A maker of sliding gates needs a worm gear motor with a chain sprocket and a manual release. It bolts into the gate's drive head and pulls the gate both ways on a level track, in runs of up to a minute. It must hold the gate at rest without power. In a power cut the owner must free the gate by hand from the rear, without tools, and a small padlock must be able to prevent that.

The drive works outdoors in rain and splashing water. The gate's controller supplies 230 V, 50 Hz through forward and reverse relays, and adds a 20 µF capacitor between them for the first second. Force limits and the safety edge to EN 12453 belong to the controller and gate.

The drive head has four M8 bolts, 149 mm apart along the gate and 94 mm across. The output axis lies 68 mm above the mounting plane and 13 mm along the gate from the pattern's centre. The Gall chain, DIN 8150, pitch 20, has 8 mm pins and 15 mm between plates, and runs 61 mm in front of that centre. Some gates use roller chain instead, on a stock sprocket bored 22 mm with an 8 mm key, 79 mm out. The gate's hood screws down beside the motor through two 4 mm holes, 86 mm apart, with 50 N on each.

The maker has machining, sheet-metal and assembly shops, and outside suppliers for mouldings, forgings, castings, stampings, extrusions, gears, heat treatment, finishing and catalogue parts.

| Need | Target or limit |
|---|---|
| Output | 28 N m at 44 rpm; 45 N m short peak |
| Chain pull | 865 N |
| Motor rating | 250 W; at most 2.5 A running, 6 A starting |
| Release with 45 N m locked in | at most 50 N from each hand |
| Room, cables included | 260 × 250 × 250 mm high, centred on the bolts |
| Mass | at most 10 kg |
| Protection | IP44 |
| Volume | 4,000 a year |

**Design reasoning**

**What the chain asks of the drive**

At 28 N m, a pull of 865 N allows a pitch radius of 32.4 mm. Ten teeth at 20 mm pitch give 20 / (2 sin 18°) = 32.36 mm, so ten it is. Eleven would give 35.5 mm and only 789 N. At 44 rpm the gate moves 10 × 0.02 × 44 = 8.8 m a minute. At the 45 N m peak the chain pulls 1,390 N.

**Standing the motor up**

The worm must cross the output axis, so the motor can lie along the gate or stand. From worm centre to motor top is 157 mm. Laid down, even on the better side, it would end 157 − 13 = 144 mm from the bolt centre, where the room ends at 130. Standing, the drive is 225 mm high. It also puts the motor above the grease, with a lip seal between.

**One worm stage that holds the gate**

A four-pole motor at 1,320 rpm needs 30:1. A two-pole motor would need about twice that. On the same wheel its teeth would be half as thick under the same force.

I use one start, 30 teeth, module 1.75 and 38 mm centres, which gives a lead angle of 4.3°. With a friction angle of about 7.2° at rest, the worm holds and passes tan 4.3° / tan 11.5° = 37%. Two starts of the same module would waste less power, but 30:1 would then need 60 teeth on a wheel twice as large, and a lead angle of about 8.5° lets the gate drive back, so a brake would be needed.

Running, I count on 52%. The motor gives 250 W / 138 rad/s = 1.8 N m, and 1.8 × 30 × 0.52 = 28 N m.

The worm is cut on the rotor shaft, in hardened 42CrMo4. The wheel is a phosphor bronze rim pressed on a knurled ductile iron hub, so that bronze is used only at the teeth. Flank pressure is estimated at 345 MPa at the rating, against 425 allowed.

**A motor for two relays**

Two equal windings of 840 turns, with a 14 µF capacitor between forward and reverse, pull equally both ways. Each pole carries 230 / (4.44 × 50 × 840 × 0.91) = 1.35 mWb. Stator and rotor stacks are both 58 mm long and level, so the flux doesn't crowd into a shorter rotor. The air gap is 0.3 mm. The rotor is skimmed on its own shaft to keep that gap even.

The rotor cage is die-cast in A380, like the housings. This alloy conducts worse than pure aluminium, so the motor slips more: I estimate 1,315 rpm at 1.8 N m. A 130 °C cut-out sits in the common lead.

**Where the worm's thrust goes**

The wheel pushes the worm along its axis with 28 / 0.0263 = 1,060 N, and 1,710 N at the peak, in either direction. Downward, a circlip passes it to the 6005 bearing in the motor flange, which sits on a shoulder of the housing. Upward, the 6301 bearing at the top passes it through a shim into the motor cup. A 6201 bearing steadies the worm's tip and floats axially. The shim is picked for 0.1 mm of end float.

**The output shaft and its bearings**

Two 6005 bearings stand 53 mm apart between centres. Roller chain at 79 mm is the worst case: at 865 N the front bearing takes 865 × 101 / 53 = 1,650 N from the chain, and about 1.9 kN with the worm's forces. At the peak that is 3.1 kN, which a 6005 carries, as its static rating is about 6 kN.

The C45 shaft is hollow at the rear and slotted for the release. At the slot the peak bends it with about 52 N m on 980 mm³, or 53 MPa. The torque and the notch at the slot's ends have still to be added, and the sum set against C45's fatigue strength, before release.

**Freeing the gate by hand**

Moving the worm out of mesh would mean moving the motor and its three bearings. Taking the chain off needs tools. So the wheel runs free on the shaft and drives it through an 8 mm cross pin that lies in grooves in the hub. A screw at the rear pushes a rod inside the shaft, and the rod moves the pin 6.7 mm out of grooves 6 mm deep. A spring brings it back.

With 45 N m locked in, the pin presses on hub and shaft with about 7.3 kN in all. At a friction of 0.14 that takes 1.0 kN to move. The M8 screw then needs an estimated 1 to 1.7 N m, or 24 N at each end of its 70 mm bar. Six turns do it. A padlock round the screw's bare neck stops it.

**Castings and other processes at 4,000 a year**

This volume pays for dies. Housing, both covers and motor cup are die-cast in A380, with drafted walls, ribs and cored holes; seats, spigots and faces are machined. I put the castings at 1.7 kg or more. In iron they would be 7.2 / 2.7 times as heavy and take the drive past 10 kg.

The housing needs four slides besides the two die halves. Its base is 182 × 126 mm. Front and rear walls stand 66 mm apart over their outsides, with the wheel's barrel between them. The peak pull, if it acts at the top of the sprocket's pitch circle, tips it with 1,390 × 100.4 / 149 = 937 N on a pair of bolts.

Stator and rotor sheets are stamped. The side plate that carries the hood is laser-cut steel, as its volume doesn't pay for a press tool. Shafts, hub, spacer, push rod and release screw are turned from stock; the bronze rim is turned and then hobbed. The sprocket is turned and milled, and its teeth are hardened.

**Water, cables and earth**

O-rings seal both covers, the cup and the release screw; lip seals sit on the output shaft and under the motor. The grease space breathes through a plug that opens at 0.2 bar. Three 2.5 mm holes drain the motor's space.

The lead leaves through an M12 gland at the cup's open end, close to the coils, and runs to a keyed connector on the rear wall. Forward and reverse carry the capacitor's voltage, well above the mains, so the connector is rated 500 V. Housing and cup each have an earth wire.

**Order of assembly and service**

The tip bearing can't pass the worm's seal, so it goes in first, then the seal. The output shaft enters from the front with its wheel, and both covers close it in; a shim behind the rear bearing sets 0.1 mm of float and keeps the wheel on the worm. The rotor is then screwed down past the wheel. An anvil comes up through a 24 mm hole in the floor and backs the tip bearing's inner ring while the worm is pressed home. The cup goes over the rotor, and a rubber-cased cap closes the floor. Sprocket, capacitor, grease and connector come last. For service, the cup comes off with four screws, once its lead and earth wire are off the connector.

**Check against the brief**

- 28 N m at 44 rpm: to be tested. At the assumed 52% efficiency, the estimate is 28 N m at 43.8 rpm.
- 45 N m peak: missed from rest, to be tested running. The estimated pull-out of 3.2 N m gives 50 N m. The bronze then bears 345 × √(45/28) = 437 MPa, slightly over the 425 allowed, so peaks must stay short. This stays open: the wheel's life under such peaks must be worked out, and the wheel enlarged if it falls short. From rest, an estimated starting torque of 3.5 N m gives only 3.5 × 30 × 0.37 = 39 N m. Before release the motor must get a longer stack, for which 250 − 225 = 25 mm of height are free, with windings and run capacitor to match, so that it starts with more than 45 / (30 × 0.37) = 4.1 N m. It may then draw more than 6 A, so a start against 45 N m has to prove both torque and current, or the buyer must accept 39 N m from rest. The model still has the 58 mm stack, with the windings and capacitor described above.
- 865 N: to be tested with the output, as it takes the full 28 N m.
- 250 W, 2.5 A and 6 A: to be tested, as is heating in one-minute runs.
- Holding at rest: met on a level track, at the friction assumed. Running, the worm is at the edge of self-locking, so a sloping gate needs its own brake.
- Release: 24 N a hand by estimate, to be tested. The pin bears on a line and will bed into the iron grooves and the shaft's slot, so the test must follow repeated peaks. If the dents hold the pin, the hub must be of hardened steel and the slot hardened too.
- Padlock: met; 7.5 mm of neck is bare. A 5 mm shackle leaves the screw 2.5 mm, which moves the pin 1.7 mm and keeps it 4.3 mm deep in its grooves.
- Bolts, output axis and both chains: met. The holes are 149 × 94 mm apart, and the axis lies 68 mm up and 38 − 25 = 13 mm along. The Gall teeth run 48 + 8 + 5 = 61 mm out, and the 22 mm shaft has its 8 mm keyway at 79 mm. The sprocket supplied takes only the Gall chain.
- Hood: met, 60 MPa in the plate, which yields at 235.
- Room: met for the drive and its own cables. The farthest points from the bolt centre are 117 mm along the gate, of 130, and 114 mm across, of 125, both at cables; height is 225 mm, of 250. The supply's plug and cable have 53 mm behind the socket, to be checked with the plug chosen.
- Mass: met, an estimated 7.7 kg.
- IP44: to be tested in splashing water, with the drain holes open. A 1 mm wire can enter them, but IEC 60034-5 asks only IP2X of open drain holes in an IP44 machine. That keeps out a 12 mm test finger, and the holes are 2.5 mm wide.
- 4,000 a year: met by the processes chosen; not costed.

design.py (build123d, millimetres) builds the pieces and their assembly, and ends with product, the parts list, where each made piece names the folder of its shop programs. Its other words: bodies: what moves as one, the first standing still; joins: how the copies of a body hold; joints: a tree, each at 0 in the pose drawn; after: joints that move first; holds_by: the pair that keeps a setting, or hand, or load; flexible: thin and springy; stops: copies that meet at the end of a range; couples: gears, screws, belts and cables; followers: pushed along until they touch; springs: their two ends; cables: drawn only; order: each copy with the way it comes from, and how far; show: about six seconds of the product at work; stands: false if it is held, hung or bolted down; mounted: what a wall, door or bench holds; part_of: the larger machine; in_place: wound, tied or threaded where it sits; yearly: how many are made in a year; spec: the ratings, loads, sizes and flows of such a product; lead: screwed in along its way; drives: what moves each axis. Part 1 of 2:

FILE: design.py
"""Worm gear motor of a sliding gate: a 250 W capacitor motor on a 30:1 worm gearbox, with a chain sprocket and a manual release."""

import math
from functools import cache

from build123d import *


# Axes. The motor stands on the z axis; stations on the output axis count forward (-y) from the worm.
CENTRES = 38
OUTPUT_Z = 68
SHAFT_ANGLE = 30  # the open keyway, above the horizontal

# Ball bearings, ISO 15, sealed and greased for life: bore, outside, width, outside of the inner ring
B6005 = (25, 47, 12, 32)
B6201 = (12, 32, 10, 18.4)  # at the worm's tip
B6301 = (12, 37, 12, 20)
# Lip seals, DIN 3760: shaft, bore, width
WORM_SEAL = (30, 40, 7)
OUTPUT_SEAL = (25, 40, 7)
END_CAP = (28, 4)  # rubber-cased sealing cap for a DIN 3760 bore: bore, width
SEAL_LEAD_IN = (1, 30)  # length and angle, at the bores of worm seal and end cap
# Circlip DIN 471 25: groove diameter, groove width, thickness
SHAFT_CLIP = (23.9, 1.3, 1.2)
# Washers: bore, outside, thickness
SHIM = (26, 36.9, 1)  # DIN 988 26 x 37
OUTPUT_SHIM = (37, 46.9, 0.2)  # DIN 988 37 x 47
KNOB_WASHER = (5.3, 10, 1)  # ISO 7089
SPRING_WASHER = (5.1, 8.8, 1.6)  # DIN 7980
SERRATED_WASHER = (4.3, 8, 0.5)  # DIN 6798 A
# O-rings, ISO 3601: bore, cord
MOTOR_RING, FRONT_RING, REAR_RING, KNOB_RING = (115, 1.5), (74, 1.5), (44, 1.5), (10, 1.5)
RING_GROOVE_W, RING_GROOVE_DEPTH, RING_AT = 2.15, 1.2, -2.2
CLEAR = {4: 4.5, 5: 5.5}
PITCH = {4: 0.7, 5: 0.8, 8: 1.25}
LEAD_IN = 0.5
EDGE_BREAK = 0.4  # at both mouths of the holes in the feet
PLAY = 0.05  # off the shaft, in spigots and sliding seats
TIGHT = 0.08  # on the shaft, in knurled press fits
PIN_FIT = 0.02  # off the reamed hole of a pressed m6 pin
SEAT_FIT = 0.01  # on the shaft, under inner rings (k5); outer rings slide in H7
SHRINK_FIT = 0.09  # of the stator in its heated cup

# Die castings
STOCK = 0.4
DRAFT, CORE_DRAFT = 0.7, 2
CAST_R, CORNER_R = 1, 0.6  # inside corners that stay, and those that are machined out

# Worm stage: one start, right hand, self-locking
MODULE, TEETH, PRESSURE_ANGLE, BACKLASH = 1.75, 30, 20, 0.2
END_RELIEF = 0.1  # the wheel's flanks fall away by this at its faces, so that grease enters and no edge bears
LEAD_ANGLE = 4.3
LEAD = math.pi * MODULE / math.cos(math.radians(LEAD_ANGLE))
WHEEL_D = TEETH * LEAD / math.pi
WORM_D = 2 * CENTRES - WHEEL_D
WORM_TIP_D, WORM_ROOT_D = WORM_D + 2 * MODULE, WORM_D - 2.5 * MODULE
HOB_D, THROAT_R, WHEEL_OUTSIDE_D = WORM_D + 2.5 * MODULE, WORM_D / 2 - MODULE, 59
WORM_L, WORM_RAMP = 36, 2.5
WORM_ROOT_W = LEAD / 2 - 2.5 * MODULE * math.tan(math.radians(PRESSURE_ANGLE))

# Housing: base
BASE_X, BASE_L, BASE_W, BASE_H = 25, 182, 126, 10
WAIST_W, PAD_W, BASE_R, BASE_EDGE = 76, 26, 2, 1
BASE_CROWN, BASE_FALL = 11.5, 1  # the top falls away from here to shed the die
BOLT_D, BOLT_PITCH = 8.5, (149, 94)
DOWEL_D, DOWEL_PITCH = 4, (171, 113)
RIB, UNDERSIDE_DEPTH = 3.5, 6.5  # ribbed underside
PAD_POCKET_D, PAD_POCKET_PITCHES = 5, ((169, 88), (143, 113))  # under the pads
# Housing: walls and barrel
WALL_Y, WALL, WALL_TOP = 33, 2.5, 123
WALL_LEFT, WALL_RIGHT = -39, 82
GUSSET_X, GUSSET_Z = -52.5, (87, 101)
TOE_X, TOE_Z = 91, 22
BARREL_D, BARREL_BLEND = 84, 2
PEDESTAL_X = (11, 59.5)
SKIRT_D = 124
CHAMBER_D, COVER_SEAT_D, COVER_SEAT_L = 76, 77, 6
TUBE_D, TUBE_HEAD_D, TUBE_FLARE_Z = 41, 55, (97, 111)  # round the worm
TUBE_BORE_D = 37
TUBE_FLOOR_Z, ANVIL_HOLE_D = 18, 24  # the floor's underside, and the way through it for the anvil under the tip bearing's inner ring
CAP_Z = TUBE_FLOOR_Z + SEAL_LEAD_IN[0]
CAP_SHOULDER_Z = CAP_Z + END_CAP[1]
# Housing: motor flange
FLANGE_D, FLANGE_Z, FLANGE_T = 128, 128, 12.5
LUG_PITCH, LUG_D, LUG_BLEND = (87, 101), 12, 16
SPIGOT_D, SPIGOT_L, SPIGOT_PLAY, DISH_Z = 118, 5, 0.1, 118
BOSS_D, BOSS_TOP = 54, 123
DISH_RIBS, DISH_RIB_STEP, DISH_RIB_R, DISH_RIB_H = 5, 55, 55, 4
DRAIN_D, DRAIN_L = 2.5, 6.5  # at the three low points of the motor's space
SIDE_DRAIN, END_DRAIN = (27.5, 105), (7, 107)  # y and z
MOTOR_SCREW = (5, 16)
# Housing: rear wall and left side
REAR_SCREW, REAR_SCREW_PITCH = (4, 12), 43
BOX_X, BOX_Z, BOX_SCREW_PITCH, BOX_SCREW = -22, 68, 66, (4, 10)
EARTH_Z, EARTH_SCREW = 20, (4, 8)
STUD_BOSS_D, STUD_BOSS_H = 10, 5
CAPACITOR_AT, CAPACITOR_SEAT_D = (-46, 7, 11.2), 16
PLUG_D, PLUG_PITCH, PLUG_L, PLUG_X, PLUG_Z = 10, 1, 8, -25, 95

# Rotor shaft, heights above the feet. The flange bearing takes the worm's downward thrust on the housing's shoulder, and the top bearing
# its upward thrust in the cup, under a shim that is picked to leave the end float. The tip is a light press fit (j5) in its bearing, up to
# the shoulder; that bearing's outer ring floats above the housing's floor.
TIP_Z, TIP_FLOAT, WORM_FLOAT = 25, 0.5, 0.1
NECK_D, COLLAR_Z = 18, 100
MAIN_BEARING_Z = BOSS_TOP - B6005[2]
SEAL_Z = MAIN_BEARING_Z - SEAL_LEAD_IN[0] - WORM_SEAL[2]
ROTOR_SEAT_D, UPPER_SHAFT_D = 17, 16

# Motor
SHEET = 0.5
STATOR_D, STATOR_SHEETS, STATOR_Z = 112, 116, 143.5
ROTOR_SHEETS, ROTOR_Z = STATOR_SHEETS, STATOR_Z  # the two stacks are equally long and level, so that the rotor's teeth don't saturate
ROTOR_D, AIR_GAP = 62, 0.3
ROTOR_L = ROTOR_SHEETS * SHEET
SKIM = 0.1  # stock a side on sheets and cage, turned off once the rotor is on its shaft
BARS, BAR_OUTER, BAR_INNER = 30, (28.8, 3), (18.5, 0.9)  # radius and width of each end
SKEW = 360 / BARS
END_RING_T, TOP_RING_BORE, LOW_RING_BORE = 3.5, (33, 42), (30, 31)  # bores at the stack and at the face
BLADES, BLADE_R, BLADE_T, BLADE_H, BLADE_ANGLE = 8, (22, 30), 3, 12.5, 20
RING_LEAD_IN = 1  # on the top ring's rim, which leads the stator's bore over the stack
END_RING_GAP = 2  # from the top ring up to the top bearing and its boss in the cup
TOP_BEARING_Z = ROTOR_Z + ROTOR_L + END_RING_T + END_RING_GAP
TOP_Z = TOP_BEARING_Z + B6301[2]
STATOR_L = STATOR_SHEETS * SHEET
STATOR_BORE = ROTOR_D + 2 * AIR_GAP
SLOTS, SLOT_MOUTH, SLOT_INNER, SLOT_OUTER = 24, 2.2, (34.6, 4.8), (43, 7)
INTERLOCKS, INTERLOCK_R, INTERLOCK_D, INTERLOCK_H, INTERLOCK_FIT = 4, 51, 3, 0.3, 0.02  # half-sheared pegs, each tight in the next sheet's pit
# One screw stands in the notch as a key, and the cone of another wedges the stack up to its ledge: they hold it when the hot cup lets go
NOTCH_W, NOTCH_DEPTH, NOTCH_ANGLE = 6, 3, 180
LOCK_SCREW, LOCK_REACH, CONE_TIP_D, CONE_DROP = (5, 8), 2.5, 1.25, 1.5
LOCKS = ((NOTCH_ANGLE, STATOR_Z + 3.5), (NOTCH_ANGLE + 15, STATOR_Z - CONE_DROP))  # angle and height
LOOSE_SHEETS, MOUTH_PLAY = 16, 0.2  # the cup's bore is wider up to here, so that the notch finds its key before the seat grips
LINER_T = 0.25
END_TURN_R, END_TURN_H, END_TURN_GAP = (33, 47), 10, 2

# Motor cup: an opaque casting, screwed down on the flange; heights above its rim
CUP_D, CUP_STEP_H, CUP_HEAD_D = 123, 80, 119
CUP_H, CUP_CHAMFER, CUP_TOP_D = 97, 6.5, 105
CUP_RIM_D, CUP_RIM_T, EAR_T, EAR_BLEND = 127, 3, 5.5, 8
CUP_CEILING, CUP_BOSS_D, STATOR_LEDGE = 91.5, 45, 1.5
SEAT_RELIEF = 0.6  # in the floor of the top bearing's seat, over the shaft's end
RECESSES, RECESS_R, RECESS_DEPTH, SPOKE_W = 6, (13, 44), 2, 6
GLAND_ANGLE, GLAND_H, GLAND_SEAT_R, GLAND_BOSS_D = 90, 10, 65.5, 19  # at the open end, where the leads can be reached
GLAND_D, GLAND_PITCH, GLAND_THREAD, GLAND_L = 12, 1.5, 8, 22
EARTH_EAR_ANGLE, EARTH_EAR_R, EARTH_EAR_D = 160, 69, 10

# Front cover
COVER_D, COVER_T, COVER_EDGE = 84, 5, 1.5
COVER_CONE_D, COVER_NOSE_D, COVER_NOSE = 72, 46, 47
COVER_SCREW, COVER_SCREW_PITCH, COVER_LUG_D = (4, 12), (70, 60), 9.5
COVER_SPIGOT_L, COVER_BOSS_D = 5, 55
FRONT_BEARING, FRONT_SEAL = 25, 38

# Rear cover and release knob, distances behind the worm. A shim behind the rear bearing is picked to leave the output shaft's end float,
# so that the wheel's throat stays on the worm
REAR_BEARING, END_FLOAT, HUB_FLOAT = 16, 0.1, 0.2
SHAFT_REAR = REAR_BEARING + B6005[2]
REAR_COVER_D, REAR_COVER_T, REAR_ROOM_D = 70, 4, 39
REAR_FLOOR, REAR_DOME, REAR_NOSE, REAR_NOSE_D = 36, 40, 56, 18
KNOB_THREAD, KNOB_CORE_D, KNOB_NUT_L, KNOB_TURNS = 8, 6.8, 8, 6
KNOB_TRAVEL = KNOB_TURNS * PITCH[KNOB_THREAD]
KNOB_TIP, KNOB_TIP_THREAD, KNOB_COLLAR_D, KNOB_SHANK_D = 26, 5, 6.5, 10
KNOB_RELIEFS = (3.9, 1.5), (6, 2.5)  # diameter and length, behind each thread
KNOB_D, KNOB_T = 16, 12
HANDLE_D, HANDLE_L = 8, 70  # 45 N at each end give 3 N m; 45 N m locked into the dog take 1 to 1.7
KNOB_SHANK = REAR_FLOOR + KNOB_NUT_L + KNOB_TRAVEL + 0.3
KNOB_HEAD = REAR_NOSE + KNOB_TRAVEL
HANDLE_AT = KNOB_HEAD + KNOB_T / 2

# Output shaft and sprocket
SHAFT_D, SHAFT_END = 22, 110
END_HOLE_D, END_HOLE_L = 12.5, 18
CROSS_HOLE_D, CROSS_HOLE_AT = 6, 102
OPEN_KEYWAY = (79, 20, 8, 4)  # middle, length, width, depth
KEY_W, KEY_H, KEY_DEPTH, HUB_KEYWAY_DEPTH = 6, 6, 3.5, 2.8  # DIN 6885
KEY = (57, 16, KEY_W, KEY_DEPTH)  # under the sprocket
# The blunt teeth take Gall chain DIN 8150, pitch 20 (pins 8, 15 between the plates, breaks at 12.5 kN): 865 N and 8.8 m a minute at the rating.
# The open keyway takes a stock ISO 606 sprocket, bored 22, where a gate has roller chain.
CHAIN_PITCH, CHAIN_PIN_D = 20, 8
SPROCKET_TEETH, SPROCKET_D, SPROCKET_T, SPROCKET_EDGE = 10, 75, 10, 0.5
SPROCKET_ROOT_D = CHAIN_PITCH / math.sin(math.pi / SPROCKET_TEETH) - CHAIN_PIN_D
TOOTH_ROOT_W, TOOTH_BELLY, TOOTH_TIP_W, TOOTH_ROOT_R, TOOTH_TIP_R = 11.5, (33, 10.5), 7.5, 1.6, 1
SPROCKET_BACK, SPROCKET_HUB_D, SPROCKET_HUB_L = 48, 40, 8
SPROCKET_ANGLE = SHAFT_ANGLE + 180
SET_SCREW = 4

# Wheel and dog clutch
WHEEL_W, RIM_BORE = 13, 38
JOURNAL_D, JOURNAL_PLAY, COLLAR_D = 27, 0.08, 31  # the rim's grip takes 0.02 of the play; the spacer seats on the journal's rear step
HUB_FLANGE_D, HUB_FACE = 44, 15
DOG_D, DOG_L, DOG_BITE, DOG_PLAY = 8, 40, 6, 0.2
DOG_AT = HUB_FACE - DOG_BITE + DOG_D / 2
KNOB_GAP = 0.8
DOG_TRAVEL, DOG_SPARE = KNOB_TRAVEL - KNOB_GAP, 0.5
DOG_SLOT = (DOG_AT - DOG_D / 2 - 0.5, DOG_AT + DOG_D / 2 + DOG_TRAVEL + DOG_SPARE)
ROD_D, ROD_NOSE_D, ROD_FRONT, ROD_REAR = 12, 11.5, 20, KNOB_TIP - KNOB_GAP
ROD_BORE_END, ROD_REAM_END = 45, 30
SPRING_WIRE, SPRING_D, SPRING_COILS, SPRING_FREE = 1.2, 10.5, 8, 32
SPRING_L = ROD_BORE_END - ROD_FRONT

# Side plate
PLATE_Z, PLATE_T, PLATE_L, PLATE_GAP = 123.5, 3, 120, 0.5
PLATE_EDGE_X, PLATE_NOTCH_X, PLATE_NOTCH_L, PLATE_END_X, PLATE_HEEL = 87, 80, 42, 72, (52, 28)
PLATE_SCREW, PLATE_SCREW_X, PLATE_SCREW_PITCH, PLATE_BOSS_D, PLATE_BOSS_H = (4, 10), 65, 48, 10, 8
PLATE_MID_HOLE = (69, 5)  # x, diameter
PLATE_RIB_X, PLATE_RIB_Z = 75, (100, 113)  # its end, and where its slope starts and stops
PLATE_END_HOLES = (79, 86, 4)  # x, pitch, diameter

# Electrics
CAPACITOR_D, CAPACITOR_L, CAPACITOR_STUD = 40, 68, (8, 10)
BOX_SIZE, BOX_EAR_T, BOX_ENTRY = (30, 50, 26), 3, 14
CAPACITOR_ENTRY, EARTH_ENTRY, CUP_EARTH_ENTRY, ENTRY_L = 6, -16, 17, 3
THERMAL_SWITCH, THERMAL_ANGLE = (7, 15, 3.5), 135
LUG_T, LUG_L = 0.8, 15
LEAD_D, CORE_D = 6, 2

UP = (Align.CENTER, Align.CENTER, Align.MIN)
DOWN = (Align.CENTER, Align.CENTER, Align.MAX)
LEFT, RIGHT = BASE_X - BASE_L / 2, BASE_X + BASE_L / 2
REAR_WALL = Plane((CENTRES, WALL_Y, OUTPUT_Z), (1, 0, 0), (0, 1, 0))
FRONT_WALL = Plane((CENTRES, -WALL_Y, OUTPUT_Z), (1, 0, 0), (0, -1, 0))
STUD_BOSSES = [(BOX_X, BOX_Z - BOX_SCREW_PITCH / 2), (BOX_X, BOX_Z + BOX_SCREW_PITCH / 2), (BOX_X, EARTH_Z)]
DRAINS = [((PEDESTAL_X[0], side * SIDE_DRAIN[0], SIDE_DRAIN[1]), (1, 0, 0)) for side in (1, -1)] + [((SKIRT_D / 2, *END_DRAIN), (-1, 0, 0))]


def corners(pitch, x=0, y=0):
    """The four points of a rectangular hole pattern."""
    return [(x + i * pitch[0] / 2, y + j * pitch[1] / 2) for i, j in ((1, 1), (-1, 1), (-1, -1), (1, -1))]


def polar(radius, angle):
    return radius * math.cos(math.radians(angle)), radius * math.sin(math.radians(angle))


def turned(outline):
    """The solid of revolution about z of an outline of (radius, z); a third number rounds that corner."""
    with BuildPart(mode=Mode.PRIVATE) as body:
        with BuildSketch(Plane.XZ) as section:
            Polygon(*[point[:2] for point in outline], align=None)
            for r, z, radius in (point for point in outline if len(point) > 2):
                fillet(section.vertices().sort_by_distance((r, z, 0))[0], radius)
        revolve(axis=Axis.Z)
    return body.part


def eared(d, pitch, ear_d, blend):
    """A round flange with four ears that blend into it."""
    r, ear, reach = d / 2, ear_d / 2, math.hypot(*pitch) / 2
    spread = math.degrees(math.acos((reach**2 + (r + blend) ** 2 - (ear + blend) ** 2) / (2 * reach * (r + blend))))
    ways = [math.degrees(math.atan2(y, x)) for x, y in corners(pitch)]
    with BuildSketch(mode=Mode.PRIVATE) as outline:
        with BuildLine():
            for way, following in zip(ways, ways[1:] + ways[:1]):
                middle = Vector(polar(reach, way))
                a, b = (middle + (Vector(polar(r + blend, way + side * spread)) - middle).normalized() * ear for side in (-1, 1))
                RadiusArc(polar(r, way - spread), a, blend)
                ThreePointArc(a, polar(reach + ear, way), b)
                RadiusArc(b, polar(r, way + spread), blend)
                RadiusArc(polar(r, way + spread), polar(r, following - spread), -r)
        make_face()
    return outline.sketch


def pear(inner, outer, shrink=0):
    """A tapered slot along x between two round ends, each (radius, width)."""
    (x0, r0), (x1, r1) = ((x, w / 2 - shrink) for x, w in (inner, outer))
    lean = math.asin((r1 - r0) / (x1 - x0))
    a, b = ((x - r * math.sin(lean), r * math.cos(lean)) for x, r in ((x0, r0), (x1, r1)))
    with BuildSketch(mode=Mode.PRIVATE) as slot:
        with BuildLine():
            Line((a[0], -a[1]), (b[0], -b[1]))
            ThreePointArc((b[0], -b[1]), (x1 + r1, 0), b)
            Line(b, a)
            ThreePointArc(a, (x0 - r0, 0), (a[0], -a[1]))
        make_face()
    return slot.sketch


def tapped(d, depth):
    """A blind tapped hole below z = 0: the thread, and the drill three pitches deeper with its point."""
    core, end = (d - PITCH[d]) / 2, depth + 3 * PITCH[d]
    return turned([(0, 0), (0, -end - core * math.tan(math.radians(20))), (core, -end), (core, -depth), (d / 2, -depth), (d / 2, 0)])


def taper(length, angle=DRAFT):
    return length * math.tan(math.radians(angle))


def spigot_cut(d, length, reach):
    """What the lathe takes from the underside of a cover or the cup to leave its spigot, with the O-ring's groove."""
    r, root, z0, z1 = d / 2, d / 2 - RING_GROOVE_DEPTH, RING_AT - RING_GROOVE_W / 2, RING_AT + RING_GROOVE_W / 2
    return turned([(r - 5, -length), (r - 5, -length - 1), (reach, -length - 1), (reach, 0), (r, 0),
                   (r, z1), (root, z1), (root, z0), (r, z0), (r, LEAD_IN - length), (r - LEAD_IN, -length)])


# ---------------------------------------------------------------- housing


def base_outline():
    """Half of the base's outline, from the parting line round the two rear pads."""
    end, waist = BASE_W / 2, WAIST_W / 2
    lean, pad_lean = taper(end), taper(end - waist)
    return [(RIGHT, 0), (RIGHT - lean, end), (RIGHT - PAD_W, end), (RIGHT - PAD_W - pad_lean, waist),
            (LEFT + PAD_W + pad_lean, waist), (LEFT + PAD_W, end), (LEFT + lean, end), (LEFT, 0)]


@cache
def base():
    with BuildPart(mode=Mode.PRIVATE) as plate:
        with BuildSketch(Plane.XY.offset(-STOCK)) as outline:
            rear = base_outline()
            Polygon(*rear, *[(x, -y) for x, y in rear[-2:0:-1]], align=None)
            fillet([v for v in outline.vertices() if abs(v.Y) > 1], BASE_R)
            fillet([v for v in outline.vertices() if abs(v.Y) < 1], BASE_L)
        extrude(amount=BASE_CROWN + 2 * STOCK)
        with Locations((BASE_X, 0)):
            add(turned([(0, -1), (BASE_L, -1), (BASE_L, BASE_CROWN - taper(BASE_L, BASE_FALL)), (5, BASE_CROWN), (0, BASE_CROWN)]), mode=Mode.INTERSECT)
        fillet(plate.faces().filter_by(GeomType.CONE)[0].outer_wire().edges(), BASE_EDGE)
    return plate.part


def base_top(x, y):
    """The height of the base's falling top at a point."""
    return BASE_CROWN - taper(math.hypot(x - BASE_X, y), BASE_FALL)


def tube_outline(d):
    """The worm's tube, run on into the pedestal."""
    with BuildSketch(mode=Mode.PRIVATE) as outline:
        x, y = polar(d / 2, 90 + CORE_DRAFT)
        end = PEDESTAL_X[0] + RIB
        wide = y + taper(end - x, CORE_DRAFT)
        with BuildLine():
            ThreePointArc((x, y), (-d / 2, 0), (x, -y))
            Polyline((x, -y), (end, -wide), (end, wide), (x, y))
        make_face()
    return outline.sketch


def side_boss(x, z, d, y0, y1):
    """A boss behind a wall, drawn out toward the barrel's middle so that a side slide can leave it."""
    way = math.copysign(1, x - CENTRES)
    run = 1.5 * d
    nose = [polar(d / 2, a) for a in (90 - CORE_DRAFT, 0, CORE_DRAFT - 90)]
    heel = d / 2 + taper(run, CORE_DRAFT)
    with BuildPart(mode=Mode.PRIVATE) as boss:
        with BuildSketch(Plane.XZ.offset(-y0)):
            with BuildLine():
                points = [(x + way * u, z + v) for u, v in nose]
                ThreePointArc(*points)
                Polyline(points[2], (x - way * run, z - heel), (x - way * run, z + heel), points[0])
            make_face()
        extrude(amount=y1 - y0, dir=(0, 1, 0))
    return boss.part


@cache
def barrel():
    inner = WALL_Y - WALL - 0.6
    with BuildPart(mode=Mode.PRIVATE) as drum:
        with BuildSketch(Plane.XY.offset(OUTPUT_Z)):
            with BuildLine():
                r, flare = CENTRES + BARREL_D / 2, inner + 1
                Polyline((r + BARREL_BLEND, inner), (r + BARREL_BLEND, flare), (CENTRES, flare), (CENTRES, -flare), (r + BARREL_BLEND, -flare), (r + BARREL_BLEND, -inner))
                RadiusArc((r + BARREL_BLEND, -inner), (r, BARREL_BLEND - inner), BARREL_BLEND)
                Line((r, BARREL_BLEND - inner), (r, inner - BARREL_BLEND))
                RadiusArc((r, inner - BARREL_BLEND), (r + BARREL_BLEND, inner), BARREL_BLEND)
            make_face()
        revolve(axis=Axis((CENTRES, 0, OUTPUT_Z), (0, 1, 0)))
    return drum.part


@cache
def housing_outside():
    """The casting before its cores: what the die's halves and the two side slides form."""
    inner, under = WALL_Y - WALL, FLANGE_Z - FLANGE_T
    with BuildPart() as body:
        # front and rear walls, thicker toward the middle
        with BuildSketch(Plane.XZ):
            Polygon((WALL_LEFT, BASE_H - 1), (TOE_X + 1, BASE_H - 1), (WALL_RIGHT, TOE_Z), (WALL_RIGHT, WALL_TOP), (GUSSET_X, WALL_TOP),
                    (GUSSET_X, GUSSET_Z[1]), (WALL_LEFT, GUSSET_Z[0]), align=None)
        extrude(amount=WALL_Y, both=True)
        with BuildSketch():
            gap = [(RIGHT, inner + taper(RIGHT - WALL_RIGHT)), (BASE_X, inner - taper(WALL_RIGHT - BASE_X)), (LEFT, inner + taper(BASE_X - LEFT - WALL_RIGHT + BASE_X))]
            Polygon(*gap, *[(x, -y) for x, y in gap[::-1]], align=None)
        extrude(amount=FLANGE_Z, mode=Mode.SUBTRACT)
        add(base())
        # the wheel's barrel, on a pedestal and under a skirt
        add(barrel())
        with Locations((PEDESTAL_X[0], 0, BASE_H - 1)):
            Box(PEDESTAL_X[1] - PEDESTAL_X[0], 2 * inner + 1, OUTPUT_Z - BASE_H, align=(Align.MIN, Align.CENTER, Align.MIN))
        with BuildSketch(Plane.XY.offset(OUTPUT_Z)):
            Circle(SKIRT_D / 2)
            with Locations((PEDESTAL_X[0], 0)):
                Rectangle(SKIRT_D, 2 * inner + 1, align=(Align.MIN, Align.CENTER), mode=Mode.INTERSECT)
        extrude(amount=DISH_Z - OUTPUT_Z)
        # the worm's tube, which flares to its bearing
        with BuildSketch(Plane.XY.offset(BASE_H - 1)):
            add(tube_outline(TUBE_D))
        extrude(amount=TUBE_FLARE_Z[0] - BASE_H + 1)
        for z, d in zip(TUBE_FLARE_Z, (TUBE_D, TUBE_HEAD_D)):
            with BuildSketch(Plane.XY.offset(z)):
                add(tube_outline(d))
        loft(ruled=True)
        with BuildSketch(Plane.XY.offset(TUBE_FLARE_Z[1])):
            add(tube_outline(TUBE_HEAD_D))
            Rectangle(PEDESTAL_X[0] + RIB, 2 * inner + 1, align=(Align.MIN, Align.CENTER))
        extrude(amount=DISH_Z - TUBE_FLARE_Z[1])
        # motor flange, coned underneath
        with BuildSketch(Plane.XY.offset(under - 2)):
            add(eared(FLANGE_D, LUG_PITCH, LUG_D, LUG_BLEND))
        flange = extrude(amount=FLANGE_T + 2 + STOCK, taper=1, mode=Mode.PRIVATE)
        rise = taper(FLANGE_D / 2, 1.5)
        add(flange & turned([(0, under - rise), (FLANGE_D, under + rise), (FLANGE_D, 2 * FLANGE_Z), (0, 2 * FLANGE_Z)]))
        # bosses of the side plate, drafted underneath
        underside = Plane((PLATE_SCREW_X, 0, PLATE_Z - PLATE_BOSS_H), z_dir=(-taper(1, CORE_DRAFT), 0, 1))
        for side in (1, -1):
            with BuildSketch(Plane.XY.offset(PLATE_Z)):
                y, r = side * PLATE_SCREW_PITCH / 2, PLATE_BOSS_D / 2
                with Locations((PLATE_SCREW_X, y)):
                    Circle(r)
                heel = PLATE_SCREW_X - PLATE_BOSS_D - 2
                Polygon((PLATE_SCREW_X, y), (PLATE_SCREW_X, y - side * r), (heel, y - side * (r + 0.5)), (heel, side * (inner + 1)),
                        (PLATE_SCREW_X + r, side * (inner + 1)), (PLATE_SCREW_X + r, y), align=None)
            add(extrude(amount=PLATE_BOSS_H + 1, dir=(0, 0, -1), mode=Mode.PRIVATE).split(underside, Keep.TOP))
        # a gusset on the skirt, under the plate's middle
        with BuildSketch(Plane.XY.offset(PLATE_RIB_Z[0])) as rib:
            heel, r = SKIRT_D / 2 - 2, WALL / 2
            wide = r + taper(PLATE_RIB_X - heel, 1)
            Polygon((heel, -wide), (PLATE_RIB_X, -r), (PLATE_RIB_X, r), (heel, wide), align=None)
            fillet(rib.vertices().group_by(Axis.X)[-1], CAST_R)
        slope = Plane((PLATE_RIB_X, 0, PLATE_RIB_Z[1]), z_dir=(PLATE_RIB_Z[0] - PLATE_RIB_Z[1], 0, PLATE_RIB_X - heel))
        add(extrude(amount=PLATE_Z - PLATE_RIB_Z[0], mode=Mode.PRIVATE).split(slope, Keep.TOP))
        # bosses of the front cover's screws
        for x, z in corners(COVER_SCREW_PITCH, CENTRES, OUTPUT_Z):
            add(side_boss(x, z, COVER_LUG_D - 0.5, -inner - 0.5, -TUBE_D / 2 + (2 if x < CENTRES else 0)))
        # seats of both covers, with their stock
        with BuildSketch(FRONT_WALL):
            add(eared(COVER_D, COVER_SCREW_PITCH, COVER_LUG_D, COVER_LUG_D))
        extrude(amount=STOCK)
        with BuildSketch(REAR_WALL):
            Circle(REAR_COVER_D / 2)
        extrude(amount=STOCK)
        # bosses for the connector, the earth screw, the capacitor and the filling plug
        with BuildSketch(Plane.XZ.offset(-WALL_Y)):
            with Locations(*STUD_BOSSES):
                Circle(STUD_BOSS_D / 2 + taper(STUD_BOSS_H, CORE_DRAFT))
        extrude(amount=-STUD_BOSS_H, taper=CORE_DRAFT)
        with BuildSketch(Plane.XY.offset(CAPACITOR_AT[2])):
            x, y, r = *CAPACITOR_AT[:2], CAPACITOR_SEAT_D / 2
            Polygon((x - r, y - r), (0, y - r - 2), (0, y + r + 2), (x - r, y + r), align=None)
        extrude(amount=-2)
        with BuildSketch(Plane.YZ.offset(PLUG_X)):
            with Locations((0, PLUG_Z)):
                Circle(PLUG_D / 2 + 3)
        extrude(amount=PLUG_L, taper=-CORE_DRAFT)
    return body.part


@cache
def top_core():
    """The dish with its ribs, the worm's bore down to the anvil's hole, the pocket over the barrel and the leads of the motor screws' holes."""
    top, main, seal, tip = FLANGE_Z + 1, B6005[1] / 2 - STOCK, WORM_SEAL[1] / 2 - STOCK, B6201[1] / 2 - STOCK
    tip_seat, hole, shut = TIP_Z - TIP_FLOAT, ANVIL_HOLE_D / 2, CAP_SHOULDER_Z - STOCK
    dish, boss, bore = SPIGOT_D / 2 - STOCK, BOSS_D / 2, TUBE_BORE_D / 2
    with BuildPart() as core:
        add(turned([(0, top), (0, shut), (hole, shut), (hole + 0.2, tip_seat), (tip - 0.05, tip_seat), (tip + 0.15, TIP_Z + B6201[2]),
                    (bore - 0.7, TIP_Z + B6201[2] + 1), (bore, SEAL_Z), (seal - 0.05, SEAL_Z, CORNER_R), (seal + 0.15, MAIN_BEARING_Z + STOCK),
                    (main - 0.2, MAIN_BEARING_Z + STOCK, CORNER_R), (main + 0.15, BOSS_TOP), (boss - 0.4, BOSS_TOP), (boss, DISH_Z),
                    (dish - 0.4, DISH_Z, CAST_R), (dish, top)]))
        # the ribs run out short of the rim, so that water gets by to the pocket
        with BuildSketch(Plane.XY.offset(DISH_Z - 1)):
            with PolarLocations((boss + DISH_RIB_R) / 2, DISH_RIBS, 180 - DISH_RIB_STEP * (DISH_RIBS - 1) / 2, DISH_RIB_STEP * DISH_RIBS):
                Rectangle(DISH_RIB_R - boss + 2, WALL + 0.5)
        ribs = extrude(amount=DISH_RIB_H + 2, taper=3, mode=Mode.PRIVATE)
        add(ribs & turned([(0, DISH_Z - 1), (DISH_RIB_R, DISH_Z - 1), (DISH_RIB_R, DISH_Z), (boss - 1, DISH_Z + DISH_RIB_H), (0, DISH_Z + DISH_RIB_H)]), mode=Mode.SUBTRACT)
        with BuildSketch(Plane.XY.offset(DISH_Z)) as mouth:
            Circle(dish - 1.5)
            with Locations((PEDESTAL_X[0] + RIB, 0)):
                Rectangle(SPIGOT_D, 2 * (WALL_Y - RIB), align=(Align.MIN, Align.CENTER), mode=Mode.INTERSECT)
            Circle(boss + 0.5, mode=Mode.SUBTRACT)
            fillet(mouth.vertices(), 2)
        pocket = extrude(amount=GUSSET_Z[1] - 2 - DISH_Z, taper=1.5, mode=Mode.PRIVATE)
        add(pocket - barrel())
        with BuildSketch(Plane.XY.offset(top)):
            with Locations(*corners(LUG_PITCH)):
                Circle(MOTOR_SCREW[0] / 2 - 0.55)
        extrude(amount=1 - FLANGE_T, taper=1)
    return core.part


@cache
def chamber_core():
    """The wheel's chamber, drawn to the front, round the rear bearing's boss and the rear cover's ribs, and the leads of the cover's screws."""
    floor, mouth = WALL_Y - RIB, WALL_Y + 1
    with BuildPart() as core:
        with BuildSketch(FRONT_WALL.offset(1)):
            Circle(CHAMBER_D / 2 + 0.1)
        extrude(amount=-mouth - floor, taper=1)
        with BuildSketch(REAR_WALL.offset(REAR_BEARING - WALL_Y)):
            Circle(BOSS_D / 2)
        extrude(amount=WALL_Y - REAR_BEARING, taper=-CORE_DRAFT, mode=Mode.SUBTRACT)
        with BuildSketch(REAR_WALL.offset(REAR_BEARING + 3 - WALL_Y)):
            with PolarLocations(BOSS_D / 2 + 5, 4, 45):
                wide = REAR_SCREW[0]
                Polygon((-8, -wide), (0, -wide), (8, -1.5), (8, 1.5), (0, wide), (-8, wide), align=None)
        extrude(amount=WALL_Y - REAR_BEARING, taper=-CORE_DRAFT, mode=Mode.SUBTRACT)
        fillet(core.edges().filter_by(lambda edge: edge.bounding_box().max.Y > floor - 0.1), CAST_R)
        with BuildSketch(FRONT_WALL.offset(1)):
            with Locations(*corners(COVER_SCREW_PITCH)):
                Circle(COVER_SCREW[0] / 2 - 0.5)
        extrude(amount=0.5 - COVER_SCREW[1], taper=1)
    return core.part


@cache
def rear_core():
    with BuildPart() as core:
        with BuildSketch(REAR_WALL.offset(1)):
            Circle(B6005[1] / 2 - STOCK + 0.15)
        extrude(amount=REAR_BEARING - WALL_Y - 1, taper=DRAFT)
    return core.part


@cache
def bottom_core():
    """Pockets of the underside, the pedestal and the worm's tube, the end cap's seat, and the leads of the holes in the base."""
    waist, pad, floor = WAIST_W / 2 - RIB, BOLT_PITCH[1] / 2 - BOLT_D, Plane.XY.offset(-1)
    with BuildPart() as core:
        with BuildSketch(floor) as pockets:
            for x0, x1, y in ((LEFT + RIB + 0.5, LEFT + PAD_W - 1, pad), (LEFT + PAD_W - 2, -TUBE_D / 2, waist), (PEDESTAL_X[1], RIGHT - PAD_W - RIB, waist), (RIGHT - PAD_W, RIGHT - RIB - 0.5, pad)):
                with Locations((x0, 0)):
                    Rectangle(x1 - x0, 2 * y, align=(Align.MIN, Align.CENTER))
            with Locations((-TUBE_D / 2 + RIB, 0)):
                Rectangle(PEDESTAL_X[0] + TUBE_D / 2 - RIB, 2 * waist, align=(Align.MIN, Align.CENTER))
            Rectangle(2 * BASE_L, RIB, mode=Mode.SUBTRACT)
            Circle(TUBE_D / 2 + 0.5, mode=Mode.SUBTRACT)
            with Locations(CAPACITOR_AT[:2]):
                Circle(CAPACITOR_SEAT_D / 2, mode=Mode.SUBTRACT)
            fillet(pockets.vertices(), 2)
            for pitch in PAD_POCKET_PITCHES:
                with Locations(*corners(pitch, BASE_X)):
                    Circle(PAD_POCKET_D / 2)
        extrude(amount=UNDERSIDE_DEPTH + 1, taper=3)
        with BuildSketch(floor):
            Circle(TUBE_D / 2 - RIB + 0.5)
        extrude(amount=TUBE_FLOOR_Z + 1, taper=CORE_DRAFT)
        fillet(core.faces().filter_by(Plane.XY).filter_by(lambda face: face.center().Z > 0).edges(), CAST_R)
        cap, shut = END_CAP[0] / 2 - STOCK, CAP_SHOULDER_Z - STOCK
        add(turned([(0, TUBE_FLOOR_Z), (cap + 0.15, TUBE_FLOOR_Z), (cap - 0.2, shut, CORNER_R), (0, shut)]))
        with BuildSketch(floor):
            with Locations(CAPACITOR_AT[:2]):
                Circle(CAPACITOR_STUD[0] / 2 - 1)
            with Locations(*corners(BOLT_PITCH, BASE_X)):
                Circle(BOLT_D / 2 - 0.5)
            with Locations(*corners(DOWEL_PITCH, BASE_X)):
                Circle(DOWEL_D / 2 - 0.3)
        extrude(amount=BASE_H - 1, taper=CORE_DRAFT)
        with BuildSketch(floor) as mouth:
            with Locations((PEDESTAL_X[0] + WALL, 0)):
                Rectangle(PEDESTAL_X[1] - PEDESTAL_X[0] - 2 * WALL, 2 * (WALL_Y - WALL), align=(Align.MIN, Align.CENTER))
            Circle(TUBE_D / 2 - 1, mode=Mode.SUBTRACT)
            fillet(mouth.vertices(), 2.5)
        pocket = extrude(amount=OUTPUT_Z - BARREL_D / 2 + 10, taper=1.5, mode=Mode.PRIVATE)
        add(pocket - barrel())
    return core.part


@cache
def housing_casting():
    with BuildPart() as casting:
        add(housing_outside())
        for core in (top_core, chamber_core, rear_core, bottom_core):
            add(core(), mode=Mode.SUBTRACT)
    return casting.part


def make_housing():
    main, seal, tip, cap = B6005[1] / 2, WORM_SEAL[1] / 2, B6201[1] / 2, END_CAP[0] / 2
    with BuildPart() as housing:
        add(housing_casting())
        # feet and motor flange
        split(bisect_by=Plane.XY, keep=Keep.TOP)
        split(bisect_by=Plane.XY.offset(FLANGE_Z), keep=Keep.BOTTOM)
        for pitch, d in ((BOLT_PITCH, BOLT_D), (DOWEL_PITCH, DOWEL_D)):
            holes, r = corners(pitch, BASE_X), d / 2
            top = base_top(*holes[0])
            with Locations(*holes):
                add(turned([(0, 0), (r + EDGE_BREAK, 0), (r, EDGE_BREAK), (r, top - EDGE_BREAK), (r + EDGE_BREAK + 1, top + 1), (0, top + 1)]), mode=Mode.SUBTRACT)
        with Locations(CAPACITOR_AT[:2]):
            Cylinder(CAPACITOR_STUD[0] / 2, 2 * BASE_H, align=UP, mode=Mode.SUBTRACT)
        with Locations(*[(x, y, FLANGE_Z) for x, y in corners(LUG_PITCH)]):
            Cylinder(MOTOR_SCREW[0] / 2, FLANGE_T + 1, align=DOWN, mode=Mode.SUBTRACT)
        with Locations(*[(PLATE_SCREW_X, side * PLATE_SCREW_PITCH / 2, PLATE_Z) for side in (1, -1)]):
            Cylinder(PLATE_SCREW[0] / 2, PLATE_BOSS_H + 0.5, align=DOWN, mode=Mode.SUBTRACT)
        # seats on the motor axis: spigot, bearing, lip seal, tip bearing and end cap
        seat, low = SPIGOT_D / 2, FLANGE_Z - SPIGOT_L - 1
        add(turned([(seat - 5, low), (seat, low), (seat, FLANGE_Z - LEAD_IN), (seat + LEAD_IN, FLANGE_Z), (seat - 5, FLANGE_Z)]), mode=Mode.SUBTRACT)
        add(turned([(0, SEAL_Z), (seal, SEAL_Z), (seal, MAIN_BEARING_Z - SEAL_LEAD_IN[0]), (seal + taper(*SEAL_LEAD_IN), MAIN_BEARING_Z), (main, MAIN_BEARING_Z),
                    (main, BOSS_TOP - LEAD_IN), (main + LEAD_IN, BOSS_TOP), (0, BOSS_TOP)]), mode=Mode.SUBTRACT)
        with Locations((0, 0, TIP_Z - TIP_FLOAT)):
            Cylinder(tip, B6201[2] + 2, align=UP, mode=Mode.SUBTRACT)
        add(turned([(0, TUBE_FLOOR_Z), (cap + taper(*SEAL_LEAD_IN), TUBE_FLOOR_Z), (cap, CAP_Z), (cap, CAP_SHOULDER_Z), (0, CAP_SHOULDER_Z)]), mode=Mode.SUBTRACT)
        # seats on the output axis
        for wall in (FRONT_WALL, REAR_WALL):
            with Locations(wall):
                Box(COVER_D + 2, COVER_D + 2, 1, align=UP, mode=Mode.SUBTRACT)
        for wall, d, depth in ((FRONT_WALL, COVER_SEAT_D, COVER_SEAT_L), (REAR_WALL, B6005[1], WALL_Y - REAR_BEARING)):
            with Locations(wall):
                add(turned([(0, 0), (0, -depth), (d / 2, -depth), (d / 2, -LEAD_IN), (d / 2 + LEAD_IN, 0)]), mode=Mode.SUBTRACT)
        with Locations(FRONT_WALL), Locations(*corners(COVER_SCREW_PITCH)):
            add(tapped(COVER_SCREW[0], COVER_SCREW[1] - COVER_T + 1.5), mode=Mode.SUBTRACT)
        with Locations(REAR_WALL), Locations(*corners((REAR_SCREW_PITCH, REAR_SCREW_PITCH))):
            add(tapped(REAR_SCREW[0], REAR_SCREW[1] - REAR_COVER_T + 1.5), mode=Mode.SUBTRACT)
        with Locations(Plane.XZ.offset(-WALL_Y - STUD_BOSS_H)), Locations(*STUD_BOSSES):
            Cylinder(BOX_SCREW[0] / 2, STUD_BOSS_H + 2 * WALL, align=UP, mode=Mode.SUBTRACT)
        with Locations(Plane.YZ.offset(PLUG_X)), Locations((0, PLUG_Z)):
            Cylinder(PLUG_D / 2, PLUG_L + 2, align=UP, mode=Mode.SUBTRACT)
        with Locations(*[Plane(at, z_dir=way) for at, way in DRAINS]):
            add(turned([(0, 0), (DRAIN_D / 2, 0), (DRAIN_D / 2, DRAIN_L), (0, DRAIN_L + taper(DRAIN_D / 2, 31))]), mode=Mode.SUBTRACT)
    return housing.part


# ---------------------------------------------------------------- motor cup


def cup_outside_outline():
    """From the rim's underside over the top, as (radius, height)."""
    shoulder = CUP_H - CUP_CHAMFER
    return [(CUP_D / 2, -STOCK), (CUP_D / 2 - taper(CUP_STEP_H, 0.5), CUP_STEP_H - 1), (CUP_HEAD_D / 2, CUP_STEP_H),
            (CUP_HEAD_D / 2 - taper(shoulder - CUP_STEP_H, 1.5), shoulder), (CUP_TOP_D / 2, CUP_H), (0, CUP_H)]


CUP_BORE = STATOR_D - SHRINK_FIT
CUP_LEDGE_H = STATOR_Z + STATOR_L - FLANGE_Z
CUP_BOSS_H = TOP_BEARING_Z - FLANGE_Z
CUP_SEAT_H = TOP_Z + SHIM[2] + WORM_FLOAT - FLANGE_Z
CUP_RELIEF_H = CUP_SEAT_H + SEAT_RELIEF
GLAND_SEAT = Plane((*polar(GLAND_SEAT_R, GLAND_ANGLE), GLAND_H), (*polar(1, GLAND_ANGLE + 90), 0), (*polar(1, GLAND_ANGLE), 0))


@cache
def cup_core():
    bore, seat, ledge = CUP_BORE / 2 - 0.25, B6301[1] / 2 - 0.3, CUP_BORE / 2 - STATOR_LEDGE
    low = -SPIGOT_L - STOCK
    return turned([(0, low), (bore, low), (bore - taper(CUP_LEDGE_H - low, 0.55), CUP_LEDGE_H - STOCK), (ledge, CUP_LEDGE_H - STOCK),
                   (ledge - 0.6, CUP_CEILING, 6), (CUP_BOSS_D / 2 + 0.6, CUP_CEILING, 2),
                   (CUP_BOSS_D / 2, CUP_BOSS_H), (seat, CUP_BOSS_H), (seat - 0.4, CUP_SEAT_H - STOCK, CORNER_R), (SHIM[0] / 2 + 0.5, CUP_SEAT_H - STOCK),
                   (SHIM[0] / 2 - 0.5, CUP_RELIEF_H), (0, CUP_RELIEF_H)])


@cache
def cup_outside():
    spigot, low = SPIGOT_D / 2 + STOCK, -SPIGOT_L - STOCK
    with BuildPart() as cup:
        add(turned([(0, low), (spigot - 0.1, low), (spigot, -STOCK, CORNER_R), *cup_outside_outline()]))
        with BuildSketch(Plane.XY.offset(-STOCK)):
            add(eared(CUP_RIM_D, LUG_PITCH, LUG_D, LUG_BLEND))
        extrude(amount=CUP_RIM_T + STOCK, taper=1.5)
        with BuildSketch(Plane.XY.offset(-STOCK)):
            add(eared(CUP_D - 2, LUG_PITCH, LUG_D - 0.5, EAR_BLEND))
            with PolarLocations(EARTH_EAR_R - EARTH_EAR_D / 2, 1, EARTH_EAR_ANGLE):
                SlotCenterToCenter(EARTH_EAR_D, EARTH_EAR_D)
        extrude(amount=EAR_T + STOCK, taper=1.5)
        # the cable gland's boss stands on the rim
        with BuildSketch(GLAND_SEAT.offset(2)):
            with BuildLine():
                (x, y), foot = polar(GLAND_BOSS_D / 2, CORE_DRAFT), GLAND_H + STOCK
                ThreePointArc((x, y), (0, GLAND_BOSS_D / 2), (-x, y))
                Polyline((-x, y), (-x - taper(foot, CORE_DRAFT), -foot), (x + taper(foot, CORE_DRAFT), -foot), (x, y))
            make_face()
        boss = extrude(amount=CUP_BORE / 2 - GLAND_SEAT_R, mode=Mode.PRIVATE)
        add(boss & turned([(0, -STOCK), (GLAND_SEAT_R + 1.5, -STOCK), (GLAND_SEAT_R + 1, 2 * GLAND_H), (0, 2 * GLAND_H)]))
        with BuildSketch(Plane.XY.offset(CUP_H)) as recesses:
            Circle(RECESS_R[1])
            Circle(RECESS_R[0], mode=Mode.SUBTRACT)
            with PolarLocations(RECESS_R[1] / 2, RECESSES):
                Rectangle(RECESS_R[1] + 2, SPOKE_W, mode=Mode.SUBTRACT)
            fillet(recesses.vertices(), 2)
        extrude(amount=-RECESS_DEPTH, taper=15, mode=Mode.SUBTRACT)
        fillet(cup.edges().filter_by_position(Axis.Z, CUP_H - RECESS_DEPTH - 0.01, CUP_H - RECESS_DEPTH + 0.01), CAST_R)
    return cup.part

def cup_bore_outline():
    """The stator's seat, as turned: wider at the mouth, so that the stack finds it."""
    mouth, grip = (STATOR_D + MOUTH_PLAY) / 2, STATOR_Z + LOOSE_SHEETS * SHEET - FLANGE_Z
    return [(mouth + LEAD_IN, -SPIGOT_L), (mouth, -SPIGOT_L + 2 * LEAD_IN), (mouth, grip - 1), (CUP_BORE / 2, grip), (CUP_BORE / 2, CUP_LEDGE_H),
            (CUP_BORE / 2 - 2 * STATOR_LEDGE, CUP_LEDGE_H)]


def cup_seat_outline():
    """The top bearing's seat, whose floor takes the worm's upward thrust."""
    return [(B6301[1] / 2 + LEAD_IN, CUP_BOSS_H), (B6301[1] / 2, CUP_BOSS_H + LEAD_IN), (B6301[1] / 2, CUP_SEAT_H), (SHIM[0] / 2 - 0.5, CUP_SEAT_H)]


def radial(radius, angle, z):
    """A plane that faces away from the motor's axis."""
    return Plane((*polar(radius, angle), z), z_dir=(*polar(1, angle), 0))


def make_cup():
    with BuildPart() as cup:
        add(cup_outside())
        add(cup_core(), mode=Mode.SUBTRACT)
        add(spigot_cut(SPIGOT_D - SPIGOT_PLAY, SPIGOT_L, CUP_D), mode=Mode.SUBTRACT)
        for outline in (cup_bore_outline(), cup_seat_outline()):
            add(turned([*outline, (outline[-1][0], outline[0][1])]), mode=Mode.SUBTRACT)
        with Locations(*corners(LUG_PITCH)):
            Cylinder(CLEAR[MOTOR_SCREW[0]] / 2, EAR_T, align=UP, mode=Mode.SUBTRACT)
        # the cable gland's seat and thread, and the threads of the stator's two screws and the earth screw
        with Locations(GLAND_SEAT):
            Box(2 * GLAND_BOSS_D, 2 * GLAND_BOSS_D, 5, align=UP, mode=Mode.SUBTRACT)
            Cylinder(GLAND_D / 2, GLAND_THREAD + 4, align=DOWN, mode=Mode.SUBTRACT)
        with Locations(*[radial(CUP_D / 2, angle, z - FLANGE_Z) for angle, z in LOCKS]):
            Cylinder(LOCK_SCREW[0] / 2, LOCK_SCREW[1], align=DOWN, mode=Mode.SUBTRACT)
        with Locations(polar(EARTH_EAR_R, EARTH_EAR_ANGLE)):
            Cylinder(EARTH_SCREW[0] / 2, EAR_T, align=UP, mode=Mode.SUBTRACT)
    return cup.part


# ---------------------------------------------------------------- covers (z = 0 on the wall, z outward)


COVER_BEARING, COVER_SEAL, COVER_TOP = FRONT_BEARING - WALL_Y, FRONT_SEAL - WALL_Y, COVER_NOSE - WALL_Y
COVER_HOLE_D = B6005[0] + 2


@cache
def front_cover_casting():
    spigot, boss, seat, seal = COVER_SEAT_D / 2 + STOCK, COVER_BOSS_D / 2, B6005[1] / 2 - STOCK, OUTPUT_SEAL[1] / 2 - STOCK
    low, shoulder, lip = -COVER_SPIGOT_L - STOCK, COVER_BEARING + B6005[2] - STOCK, COVER_SEAL + OUTPUT_SEAL[2] - STOCK
    with BuildPart() as cover:
        with BuildSketch(Plane.XY.offset(-STOCK)):
            add(eared(COVER_D, COVER_SCREW_PITCH, COVER_LUG_D, COVER_LUG_D))
        extrude(amount=COVER_T + STOCK, taper=CORE_DRAFT)
        fillet(cover.edges().group_by(Axis.Z)[-1], COVER_EDGE / 2)
        with BuildSketch(Plane.XZ) as dome:
            Polygon((0, 0), (COVER_D / 2 - 2, 0), (COVER_D / 2 - 2, COVER_T), (COVER_CONE_D / 2, COVER_T), (COVER_NOSE_D / 2, COVER_TOP), (0, COVER_TOP), align=None)
            fillet(dome.vertices().sort_by_distance((COVER_CONE_D / 2, COVER_T, 0))[0], 10)
            fillet(dome.vertices().sort_by_distance((COVER_NOSE_D / 2, COVER_TOP, 0))[0], 5)
        revolve(axis=Axis.Z)
        add(turned([(0, 0), (0, COVER_BEARING), (boss, COVER_BEARING), (boss + 0.35, low), (spigot - 0.2, low), (spigot, -STOCK, CORNER_R), (spigot + 2, -STOCK), (spigot + 2, 0)]))
        add(turned([(boss + 0.35, low), (spigot - 3.9, low), (spigot - 4.4, 2, CAST_R), (boss + 0.8, 2, CAST_R)]), mode=Mode.SUBTRACT)
        add(turned([(0, COVER_BEARING), (seat + 0.1, COVER_BEARING), (seat - 0.3, shoulder, CORNER_R), (seal + 0.1, shoulder), (seal - 0.2, lip, CORNER_R),
                    (COVER_HOLE_D / 2 - STOCK, lip), (COVER_HOLE_D / 2 - STOCK - 0.1, COVER_TOP), (0, COVER_TOP)]), mode=Mode.SUBTRACT)
    return cover.part


def front_cover_bore():
    """The seats of bearing and lip seal, from the inside out"""
    seat, seal, shoulder, lip = B6005[1] / 2, OUTPUT_SEAL[1] / 2, COVER_BEARING + B6005[2], COVER_SEAL + OUTPUT_SEAL[2]
    return [(seat + LEAD_IN, COVER_BEARING), (seat, COVER_BEARING + LEAD_IN), (seat, shoulder), (seal + LEAD_IN, shoulder), (seal, shoulder + LEAD_IN),
            (seal, lip), (COVER_HOLE_D / 2, lip), (COVER_HOLE_D / 2, COVER_TOP)]


def make_front_cover():
    with BuildPart() as cover:
        add(front_cover_casting())
        add(spigot_cut(COVER_SEAT_D - PLAY, COVER_SPIGOT_L, COVER_D), mode=Mode.SUBTRACT)
        add(turned([(0, COVER_BEARING), *front_cover_bore(), (0, COVER_TOP)]), mode=Mode.SUBTRACT)
        with Locations(*corners(COVER_SCREW_PITCH)):
            Cylinder(CLEAR[COVER_SCREW[0]] / 2, COVER_T, align=UP, mode=Mode.SUBTRACT)
    return cover.part


REAR_SPIGOT_L = WALL_Y - SHAFT_REAR - OUTPUT_SHIM[2] - END_FLOAT
REAR_FLOOR_H, REAR_DOME_H, REAR_NOSE_H = REAR_FLOOR - WALL_Y, REAR_DOME - WALL_Y, REAR_NOSE - WALL_Y
KNOB_RING_AT, KNOB_NUT_H = REAR_NOSE_H - 2.5, REAR_FLOOR_H + KNOB_NUT_L


@cache
def rear_cover_casting():
    flange, spigot, room, nose = REAR_COVER_D / 2, B6005[1] / 2 + STOCK, REAR_ROOM_D / 2, REAR_NOSE_D / 2
    low, core, shank = -REAR_SPIGOT_L - STOCK, KNOB_CORE_D / 2 - STOCK, KNOB_SHANK_D / 2 - STOCK
    with BuildPart() as cover:
        with BuildSketch(Plane.XZ) as section:
            Polygon((core - 0.3, REAR_FLOOR_H - STOCK), (room - 0.5, REAR_FLOOR_H - STOCK), (room, low), (spigot - 0.2, low), (spigot, -STOCK), (flange, -STOCK),
                    (flange - 0.2, REAR_COVER_T), (room + 5.5, REAR_COVER_T), (room + 2, REAR_DOME_H), (nose + 0.6, REAR_DOME_H), (nose, REAR_NOSE_H),
                    (shank, REAR_NOSE_H), (shank - 0.4, KNOB_NUT_H + 2), (core, KNOB_NUT_H + 0.5), align=None)
            fillet([v for v in section.vertices() if v.X > nose - 0.1 and v.Y > REAR_COVER_T - 0.1], CAST_R)
            for corner in ((spigot, -STOCK, 0), (room, REAR_FLOOR_H, 0)):
                fillet(section.vertices().sort_by_distance(corner)[0], CORNER_R)
        revolve(axis=Axis.Z)
    return cover.part


def make_rear_cover():
    nut, shank, groove = KNOB_THREAD / 2, KNOB_SHANK_D / 2, KNOB_SHANK_D / 2 + RING_GROOVE_DEPTH
    z0, z1 = KNOB_RING_AT - RING_GROOVE_W / 2, KNOB_RING_AT + RING_GROOVE_W / 2
    with BuildPart() as cover:
        add(rear_cover_casting())
        add(spigot_cut(B6005[1] - PLAY, REAR_SPIGOT_L, REAR_COVER_D), mode=Mode.SUBTRACT)
        add(turned([(0, 0), (REAR_ROOM_D / 2 - 2, 0), (REAR_ROOM_D / 2 - 2, REAR_FLOOR_H), (nut, REAR_FLOOR_H), (nut, KNOB_NUT_H), (shank, KNOB_NUT_H),
                    (shank, z0), (groove, z0), (groove, z1), (shank, z1), (shank, REAR_NOSE_H - LEAD_IN), (shank + LEAD_IN, REAR_NOSE_H), (0, REAR_NOSE_H)]), mode=Mode.SUBTRACT)
        with Locations(*corners((REAR_SCREW_PITCH, REAR_SCREW_PITCH))):
            Cylinder(CLEAR[REAR_SCREW[0]] / 2, REAR_COVER_T + 1, align=UP, mode=Mode.SUBTRACT)
    return cover.part


def make_side_plate():
    step, end = PLATE_EDGE_X - PLATE_NOTCH_X, PLATE_L / 2
    half = [(PLATE_NOTCH_X, PLATE_NOTCH_L / 2), (PLATE_EDGE_X, PLATE_NOTCH_L / 2 + step), (PLATE_EDGE_X, end), (PLATE_END_X, end), PLATE_HEEL]
    with BuildPart() as plate:
        with BuildSketch() as outline:
            Polygon(*half, *[(x, -y) for x, y in half[::-1]], align=None)
            Circle(FLANGE_D / 2 + PLATE_GAP, mode=Mode.SUBTRACT)
            fillet(outline.vertices(), 1.5)
            with Locations(*[(PLATE_SCREW_X, side * PLATE_SCREW_PITCH / 2) for side in (1, -1)]):
                Circle(CLEAR[PLATE_SCREW[0]] / 2, mode=Mode.SUBTRACT)
            with Locations((PLATE_MID_HOLE[0], 0)):
                Circle(PLATE_MID_HOLE[1] / 2, mode=Mode.SUBTRACT)
            with Locations(*[(PLATE_END_HOLES[0], side * PLATE_END_HOLES[1] / 2) for side in (1, -1)]):
                Circle(PLATE_END_HOLES[2] / 2, mode=Mode.SUBTRACT)
        extrude(amount=PLATE_T)
    return plate.part


# ---------------------------------------------------------------- stator and rotor


def make_stator_lamination():
    with BuildPart() as lamination:
        with BuildSketch():
            Circle(STATOR_D / 2)
            Circle(STATOR_BORE / 2, mode=Mode.SUBTRACT)
            with PolarLocations(0, SLOTS):
                add(stator_slot(), mode=Mode.SUBTRACT)
            add(stator_notch(), mode=Mode.SUBTRACT)
        extrude(amount=SHEET)
        with PolarLocations(INTERLOCK_R, INTERLOCKS, 180 / INTERLOCKS):
            Cylinder(INTERLOCK_D / 2, INTERLOCK_H, align=UP, mode=Mode.SUBTRACT)
            with Locations((0, 0, SHEET)):
                Cylinder((INTERLOCK_D + INTERLOCK_FIT) / 2, INTERLOCK_H, align=UP)
    return lamination.part


def stator_notch():
    with BuildSketch(mode=Mode.PRIVATE) as notch:
        with Locations((STATOR_D / 2 - NOTCH_DEPTH, 0)):
            RectangleRounded(NOTCH_DEPTH + 0.5, NOTCH_W, 0.4, align=(Align.MIN, Align.CENTER))
    return notch.sketch


def stator_slot():
    with BuildSketch(mode=Mode.PRIVATE) as slot:
        add(pear(SLOT_INNER, SLOT_OUTER))
        with Locations((STATOR_BORE / 2 + 0.5, 0)):
            Rectangle(3, SLOT_MOUTH)
    return slot.sketch


def make_slot_liner():
    """Polyester film round one coil side, closed over the slot's mouth in place of a wedge"""
    with BuildPart() as liner:
        with BuildSketch(Plane.XY.offset(-END_TURN_GAP)):
            add(pear(SLOT_INNER, SLOT_OUTER))
            add(pear(SLOT_INNER, SLOT_OUTER, LINER_T), mode=Mode.SUBTRACT)
        extrude(amount=STATOR_L + 2 * END_TURN_GAP)
    return liner.part


def make_winding():
    """Two equal four-pole windings, each 840 turns of 0.56 wire; their coils are drawn as one body with laced end turns"""
    with BuildPart() as winding:
        with BuildSketch(Plane.XZ):
            reach = END_TURN_GAP + END_TURN_H / 2
            with Locations(*[(sum(END_TURN_R) / 2, z) for z in (-reach, STATOR_L + reach)]):
                RectangleRounded(END_TURN_R[1] - END_TURN_R[0], END_TURN_H, 4)
        revolve(axis=Axis.Z)
        with BuildSketch(Plane.XY.offset(-reach)):
            with PolarLocations(0, SLOTS):
                add(pear(SLOT_INNER, SLOT_OUTER, LINER_T))
        extrude(amount=STATOR_L + 2 * reach)
    return winding.part


def rotor_sheet(d):
    with BuildSketch(mode=Mode.PRIVATE) as sheet:
        Circle(d / 2)
        Circle(ROTOR_SEAT_D / 2, mode=Mode.SUBTRACT)
        with PolarLocations(0, BARS):
            add(pear(BAR_INNER, BAR_OUTER), mode=Mode.SUBTRACT)
    return sheet.sketch


def skewed(face):
    """A section drawn up through the rotor's stack, whose sheets each lie a little further round."""
    return Solid.extrude_linear_with_rotation(face, (0, 0, 0), (0, 0, ROTOR_L), SKEW)


def make_rotor_lamination():
    with BuildPart() as lamination:
        extrude(rotor_sheet(ROTOR_D), amount=SHEET)
    return lamination.part
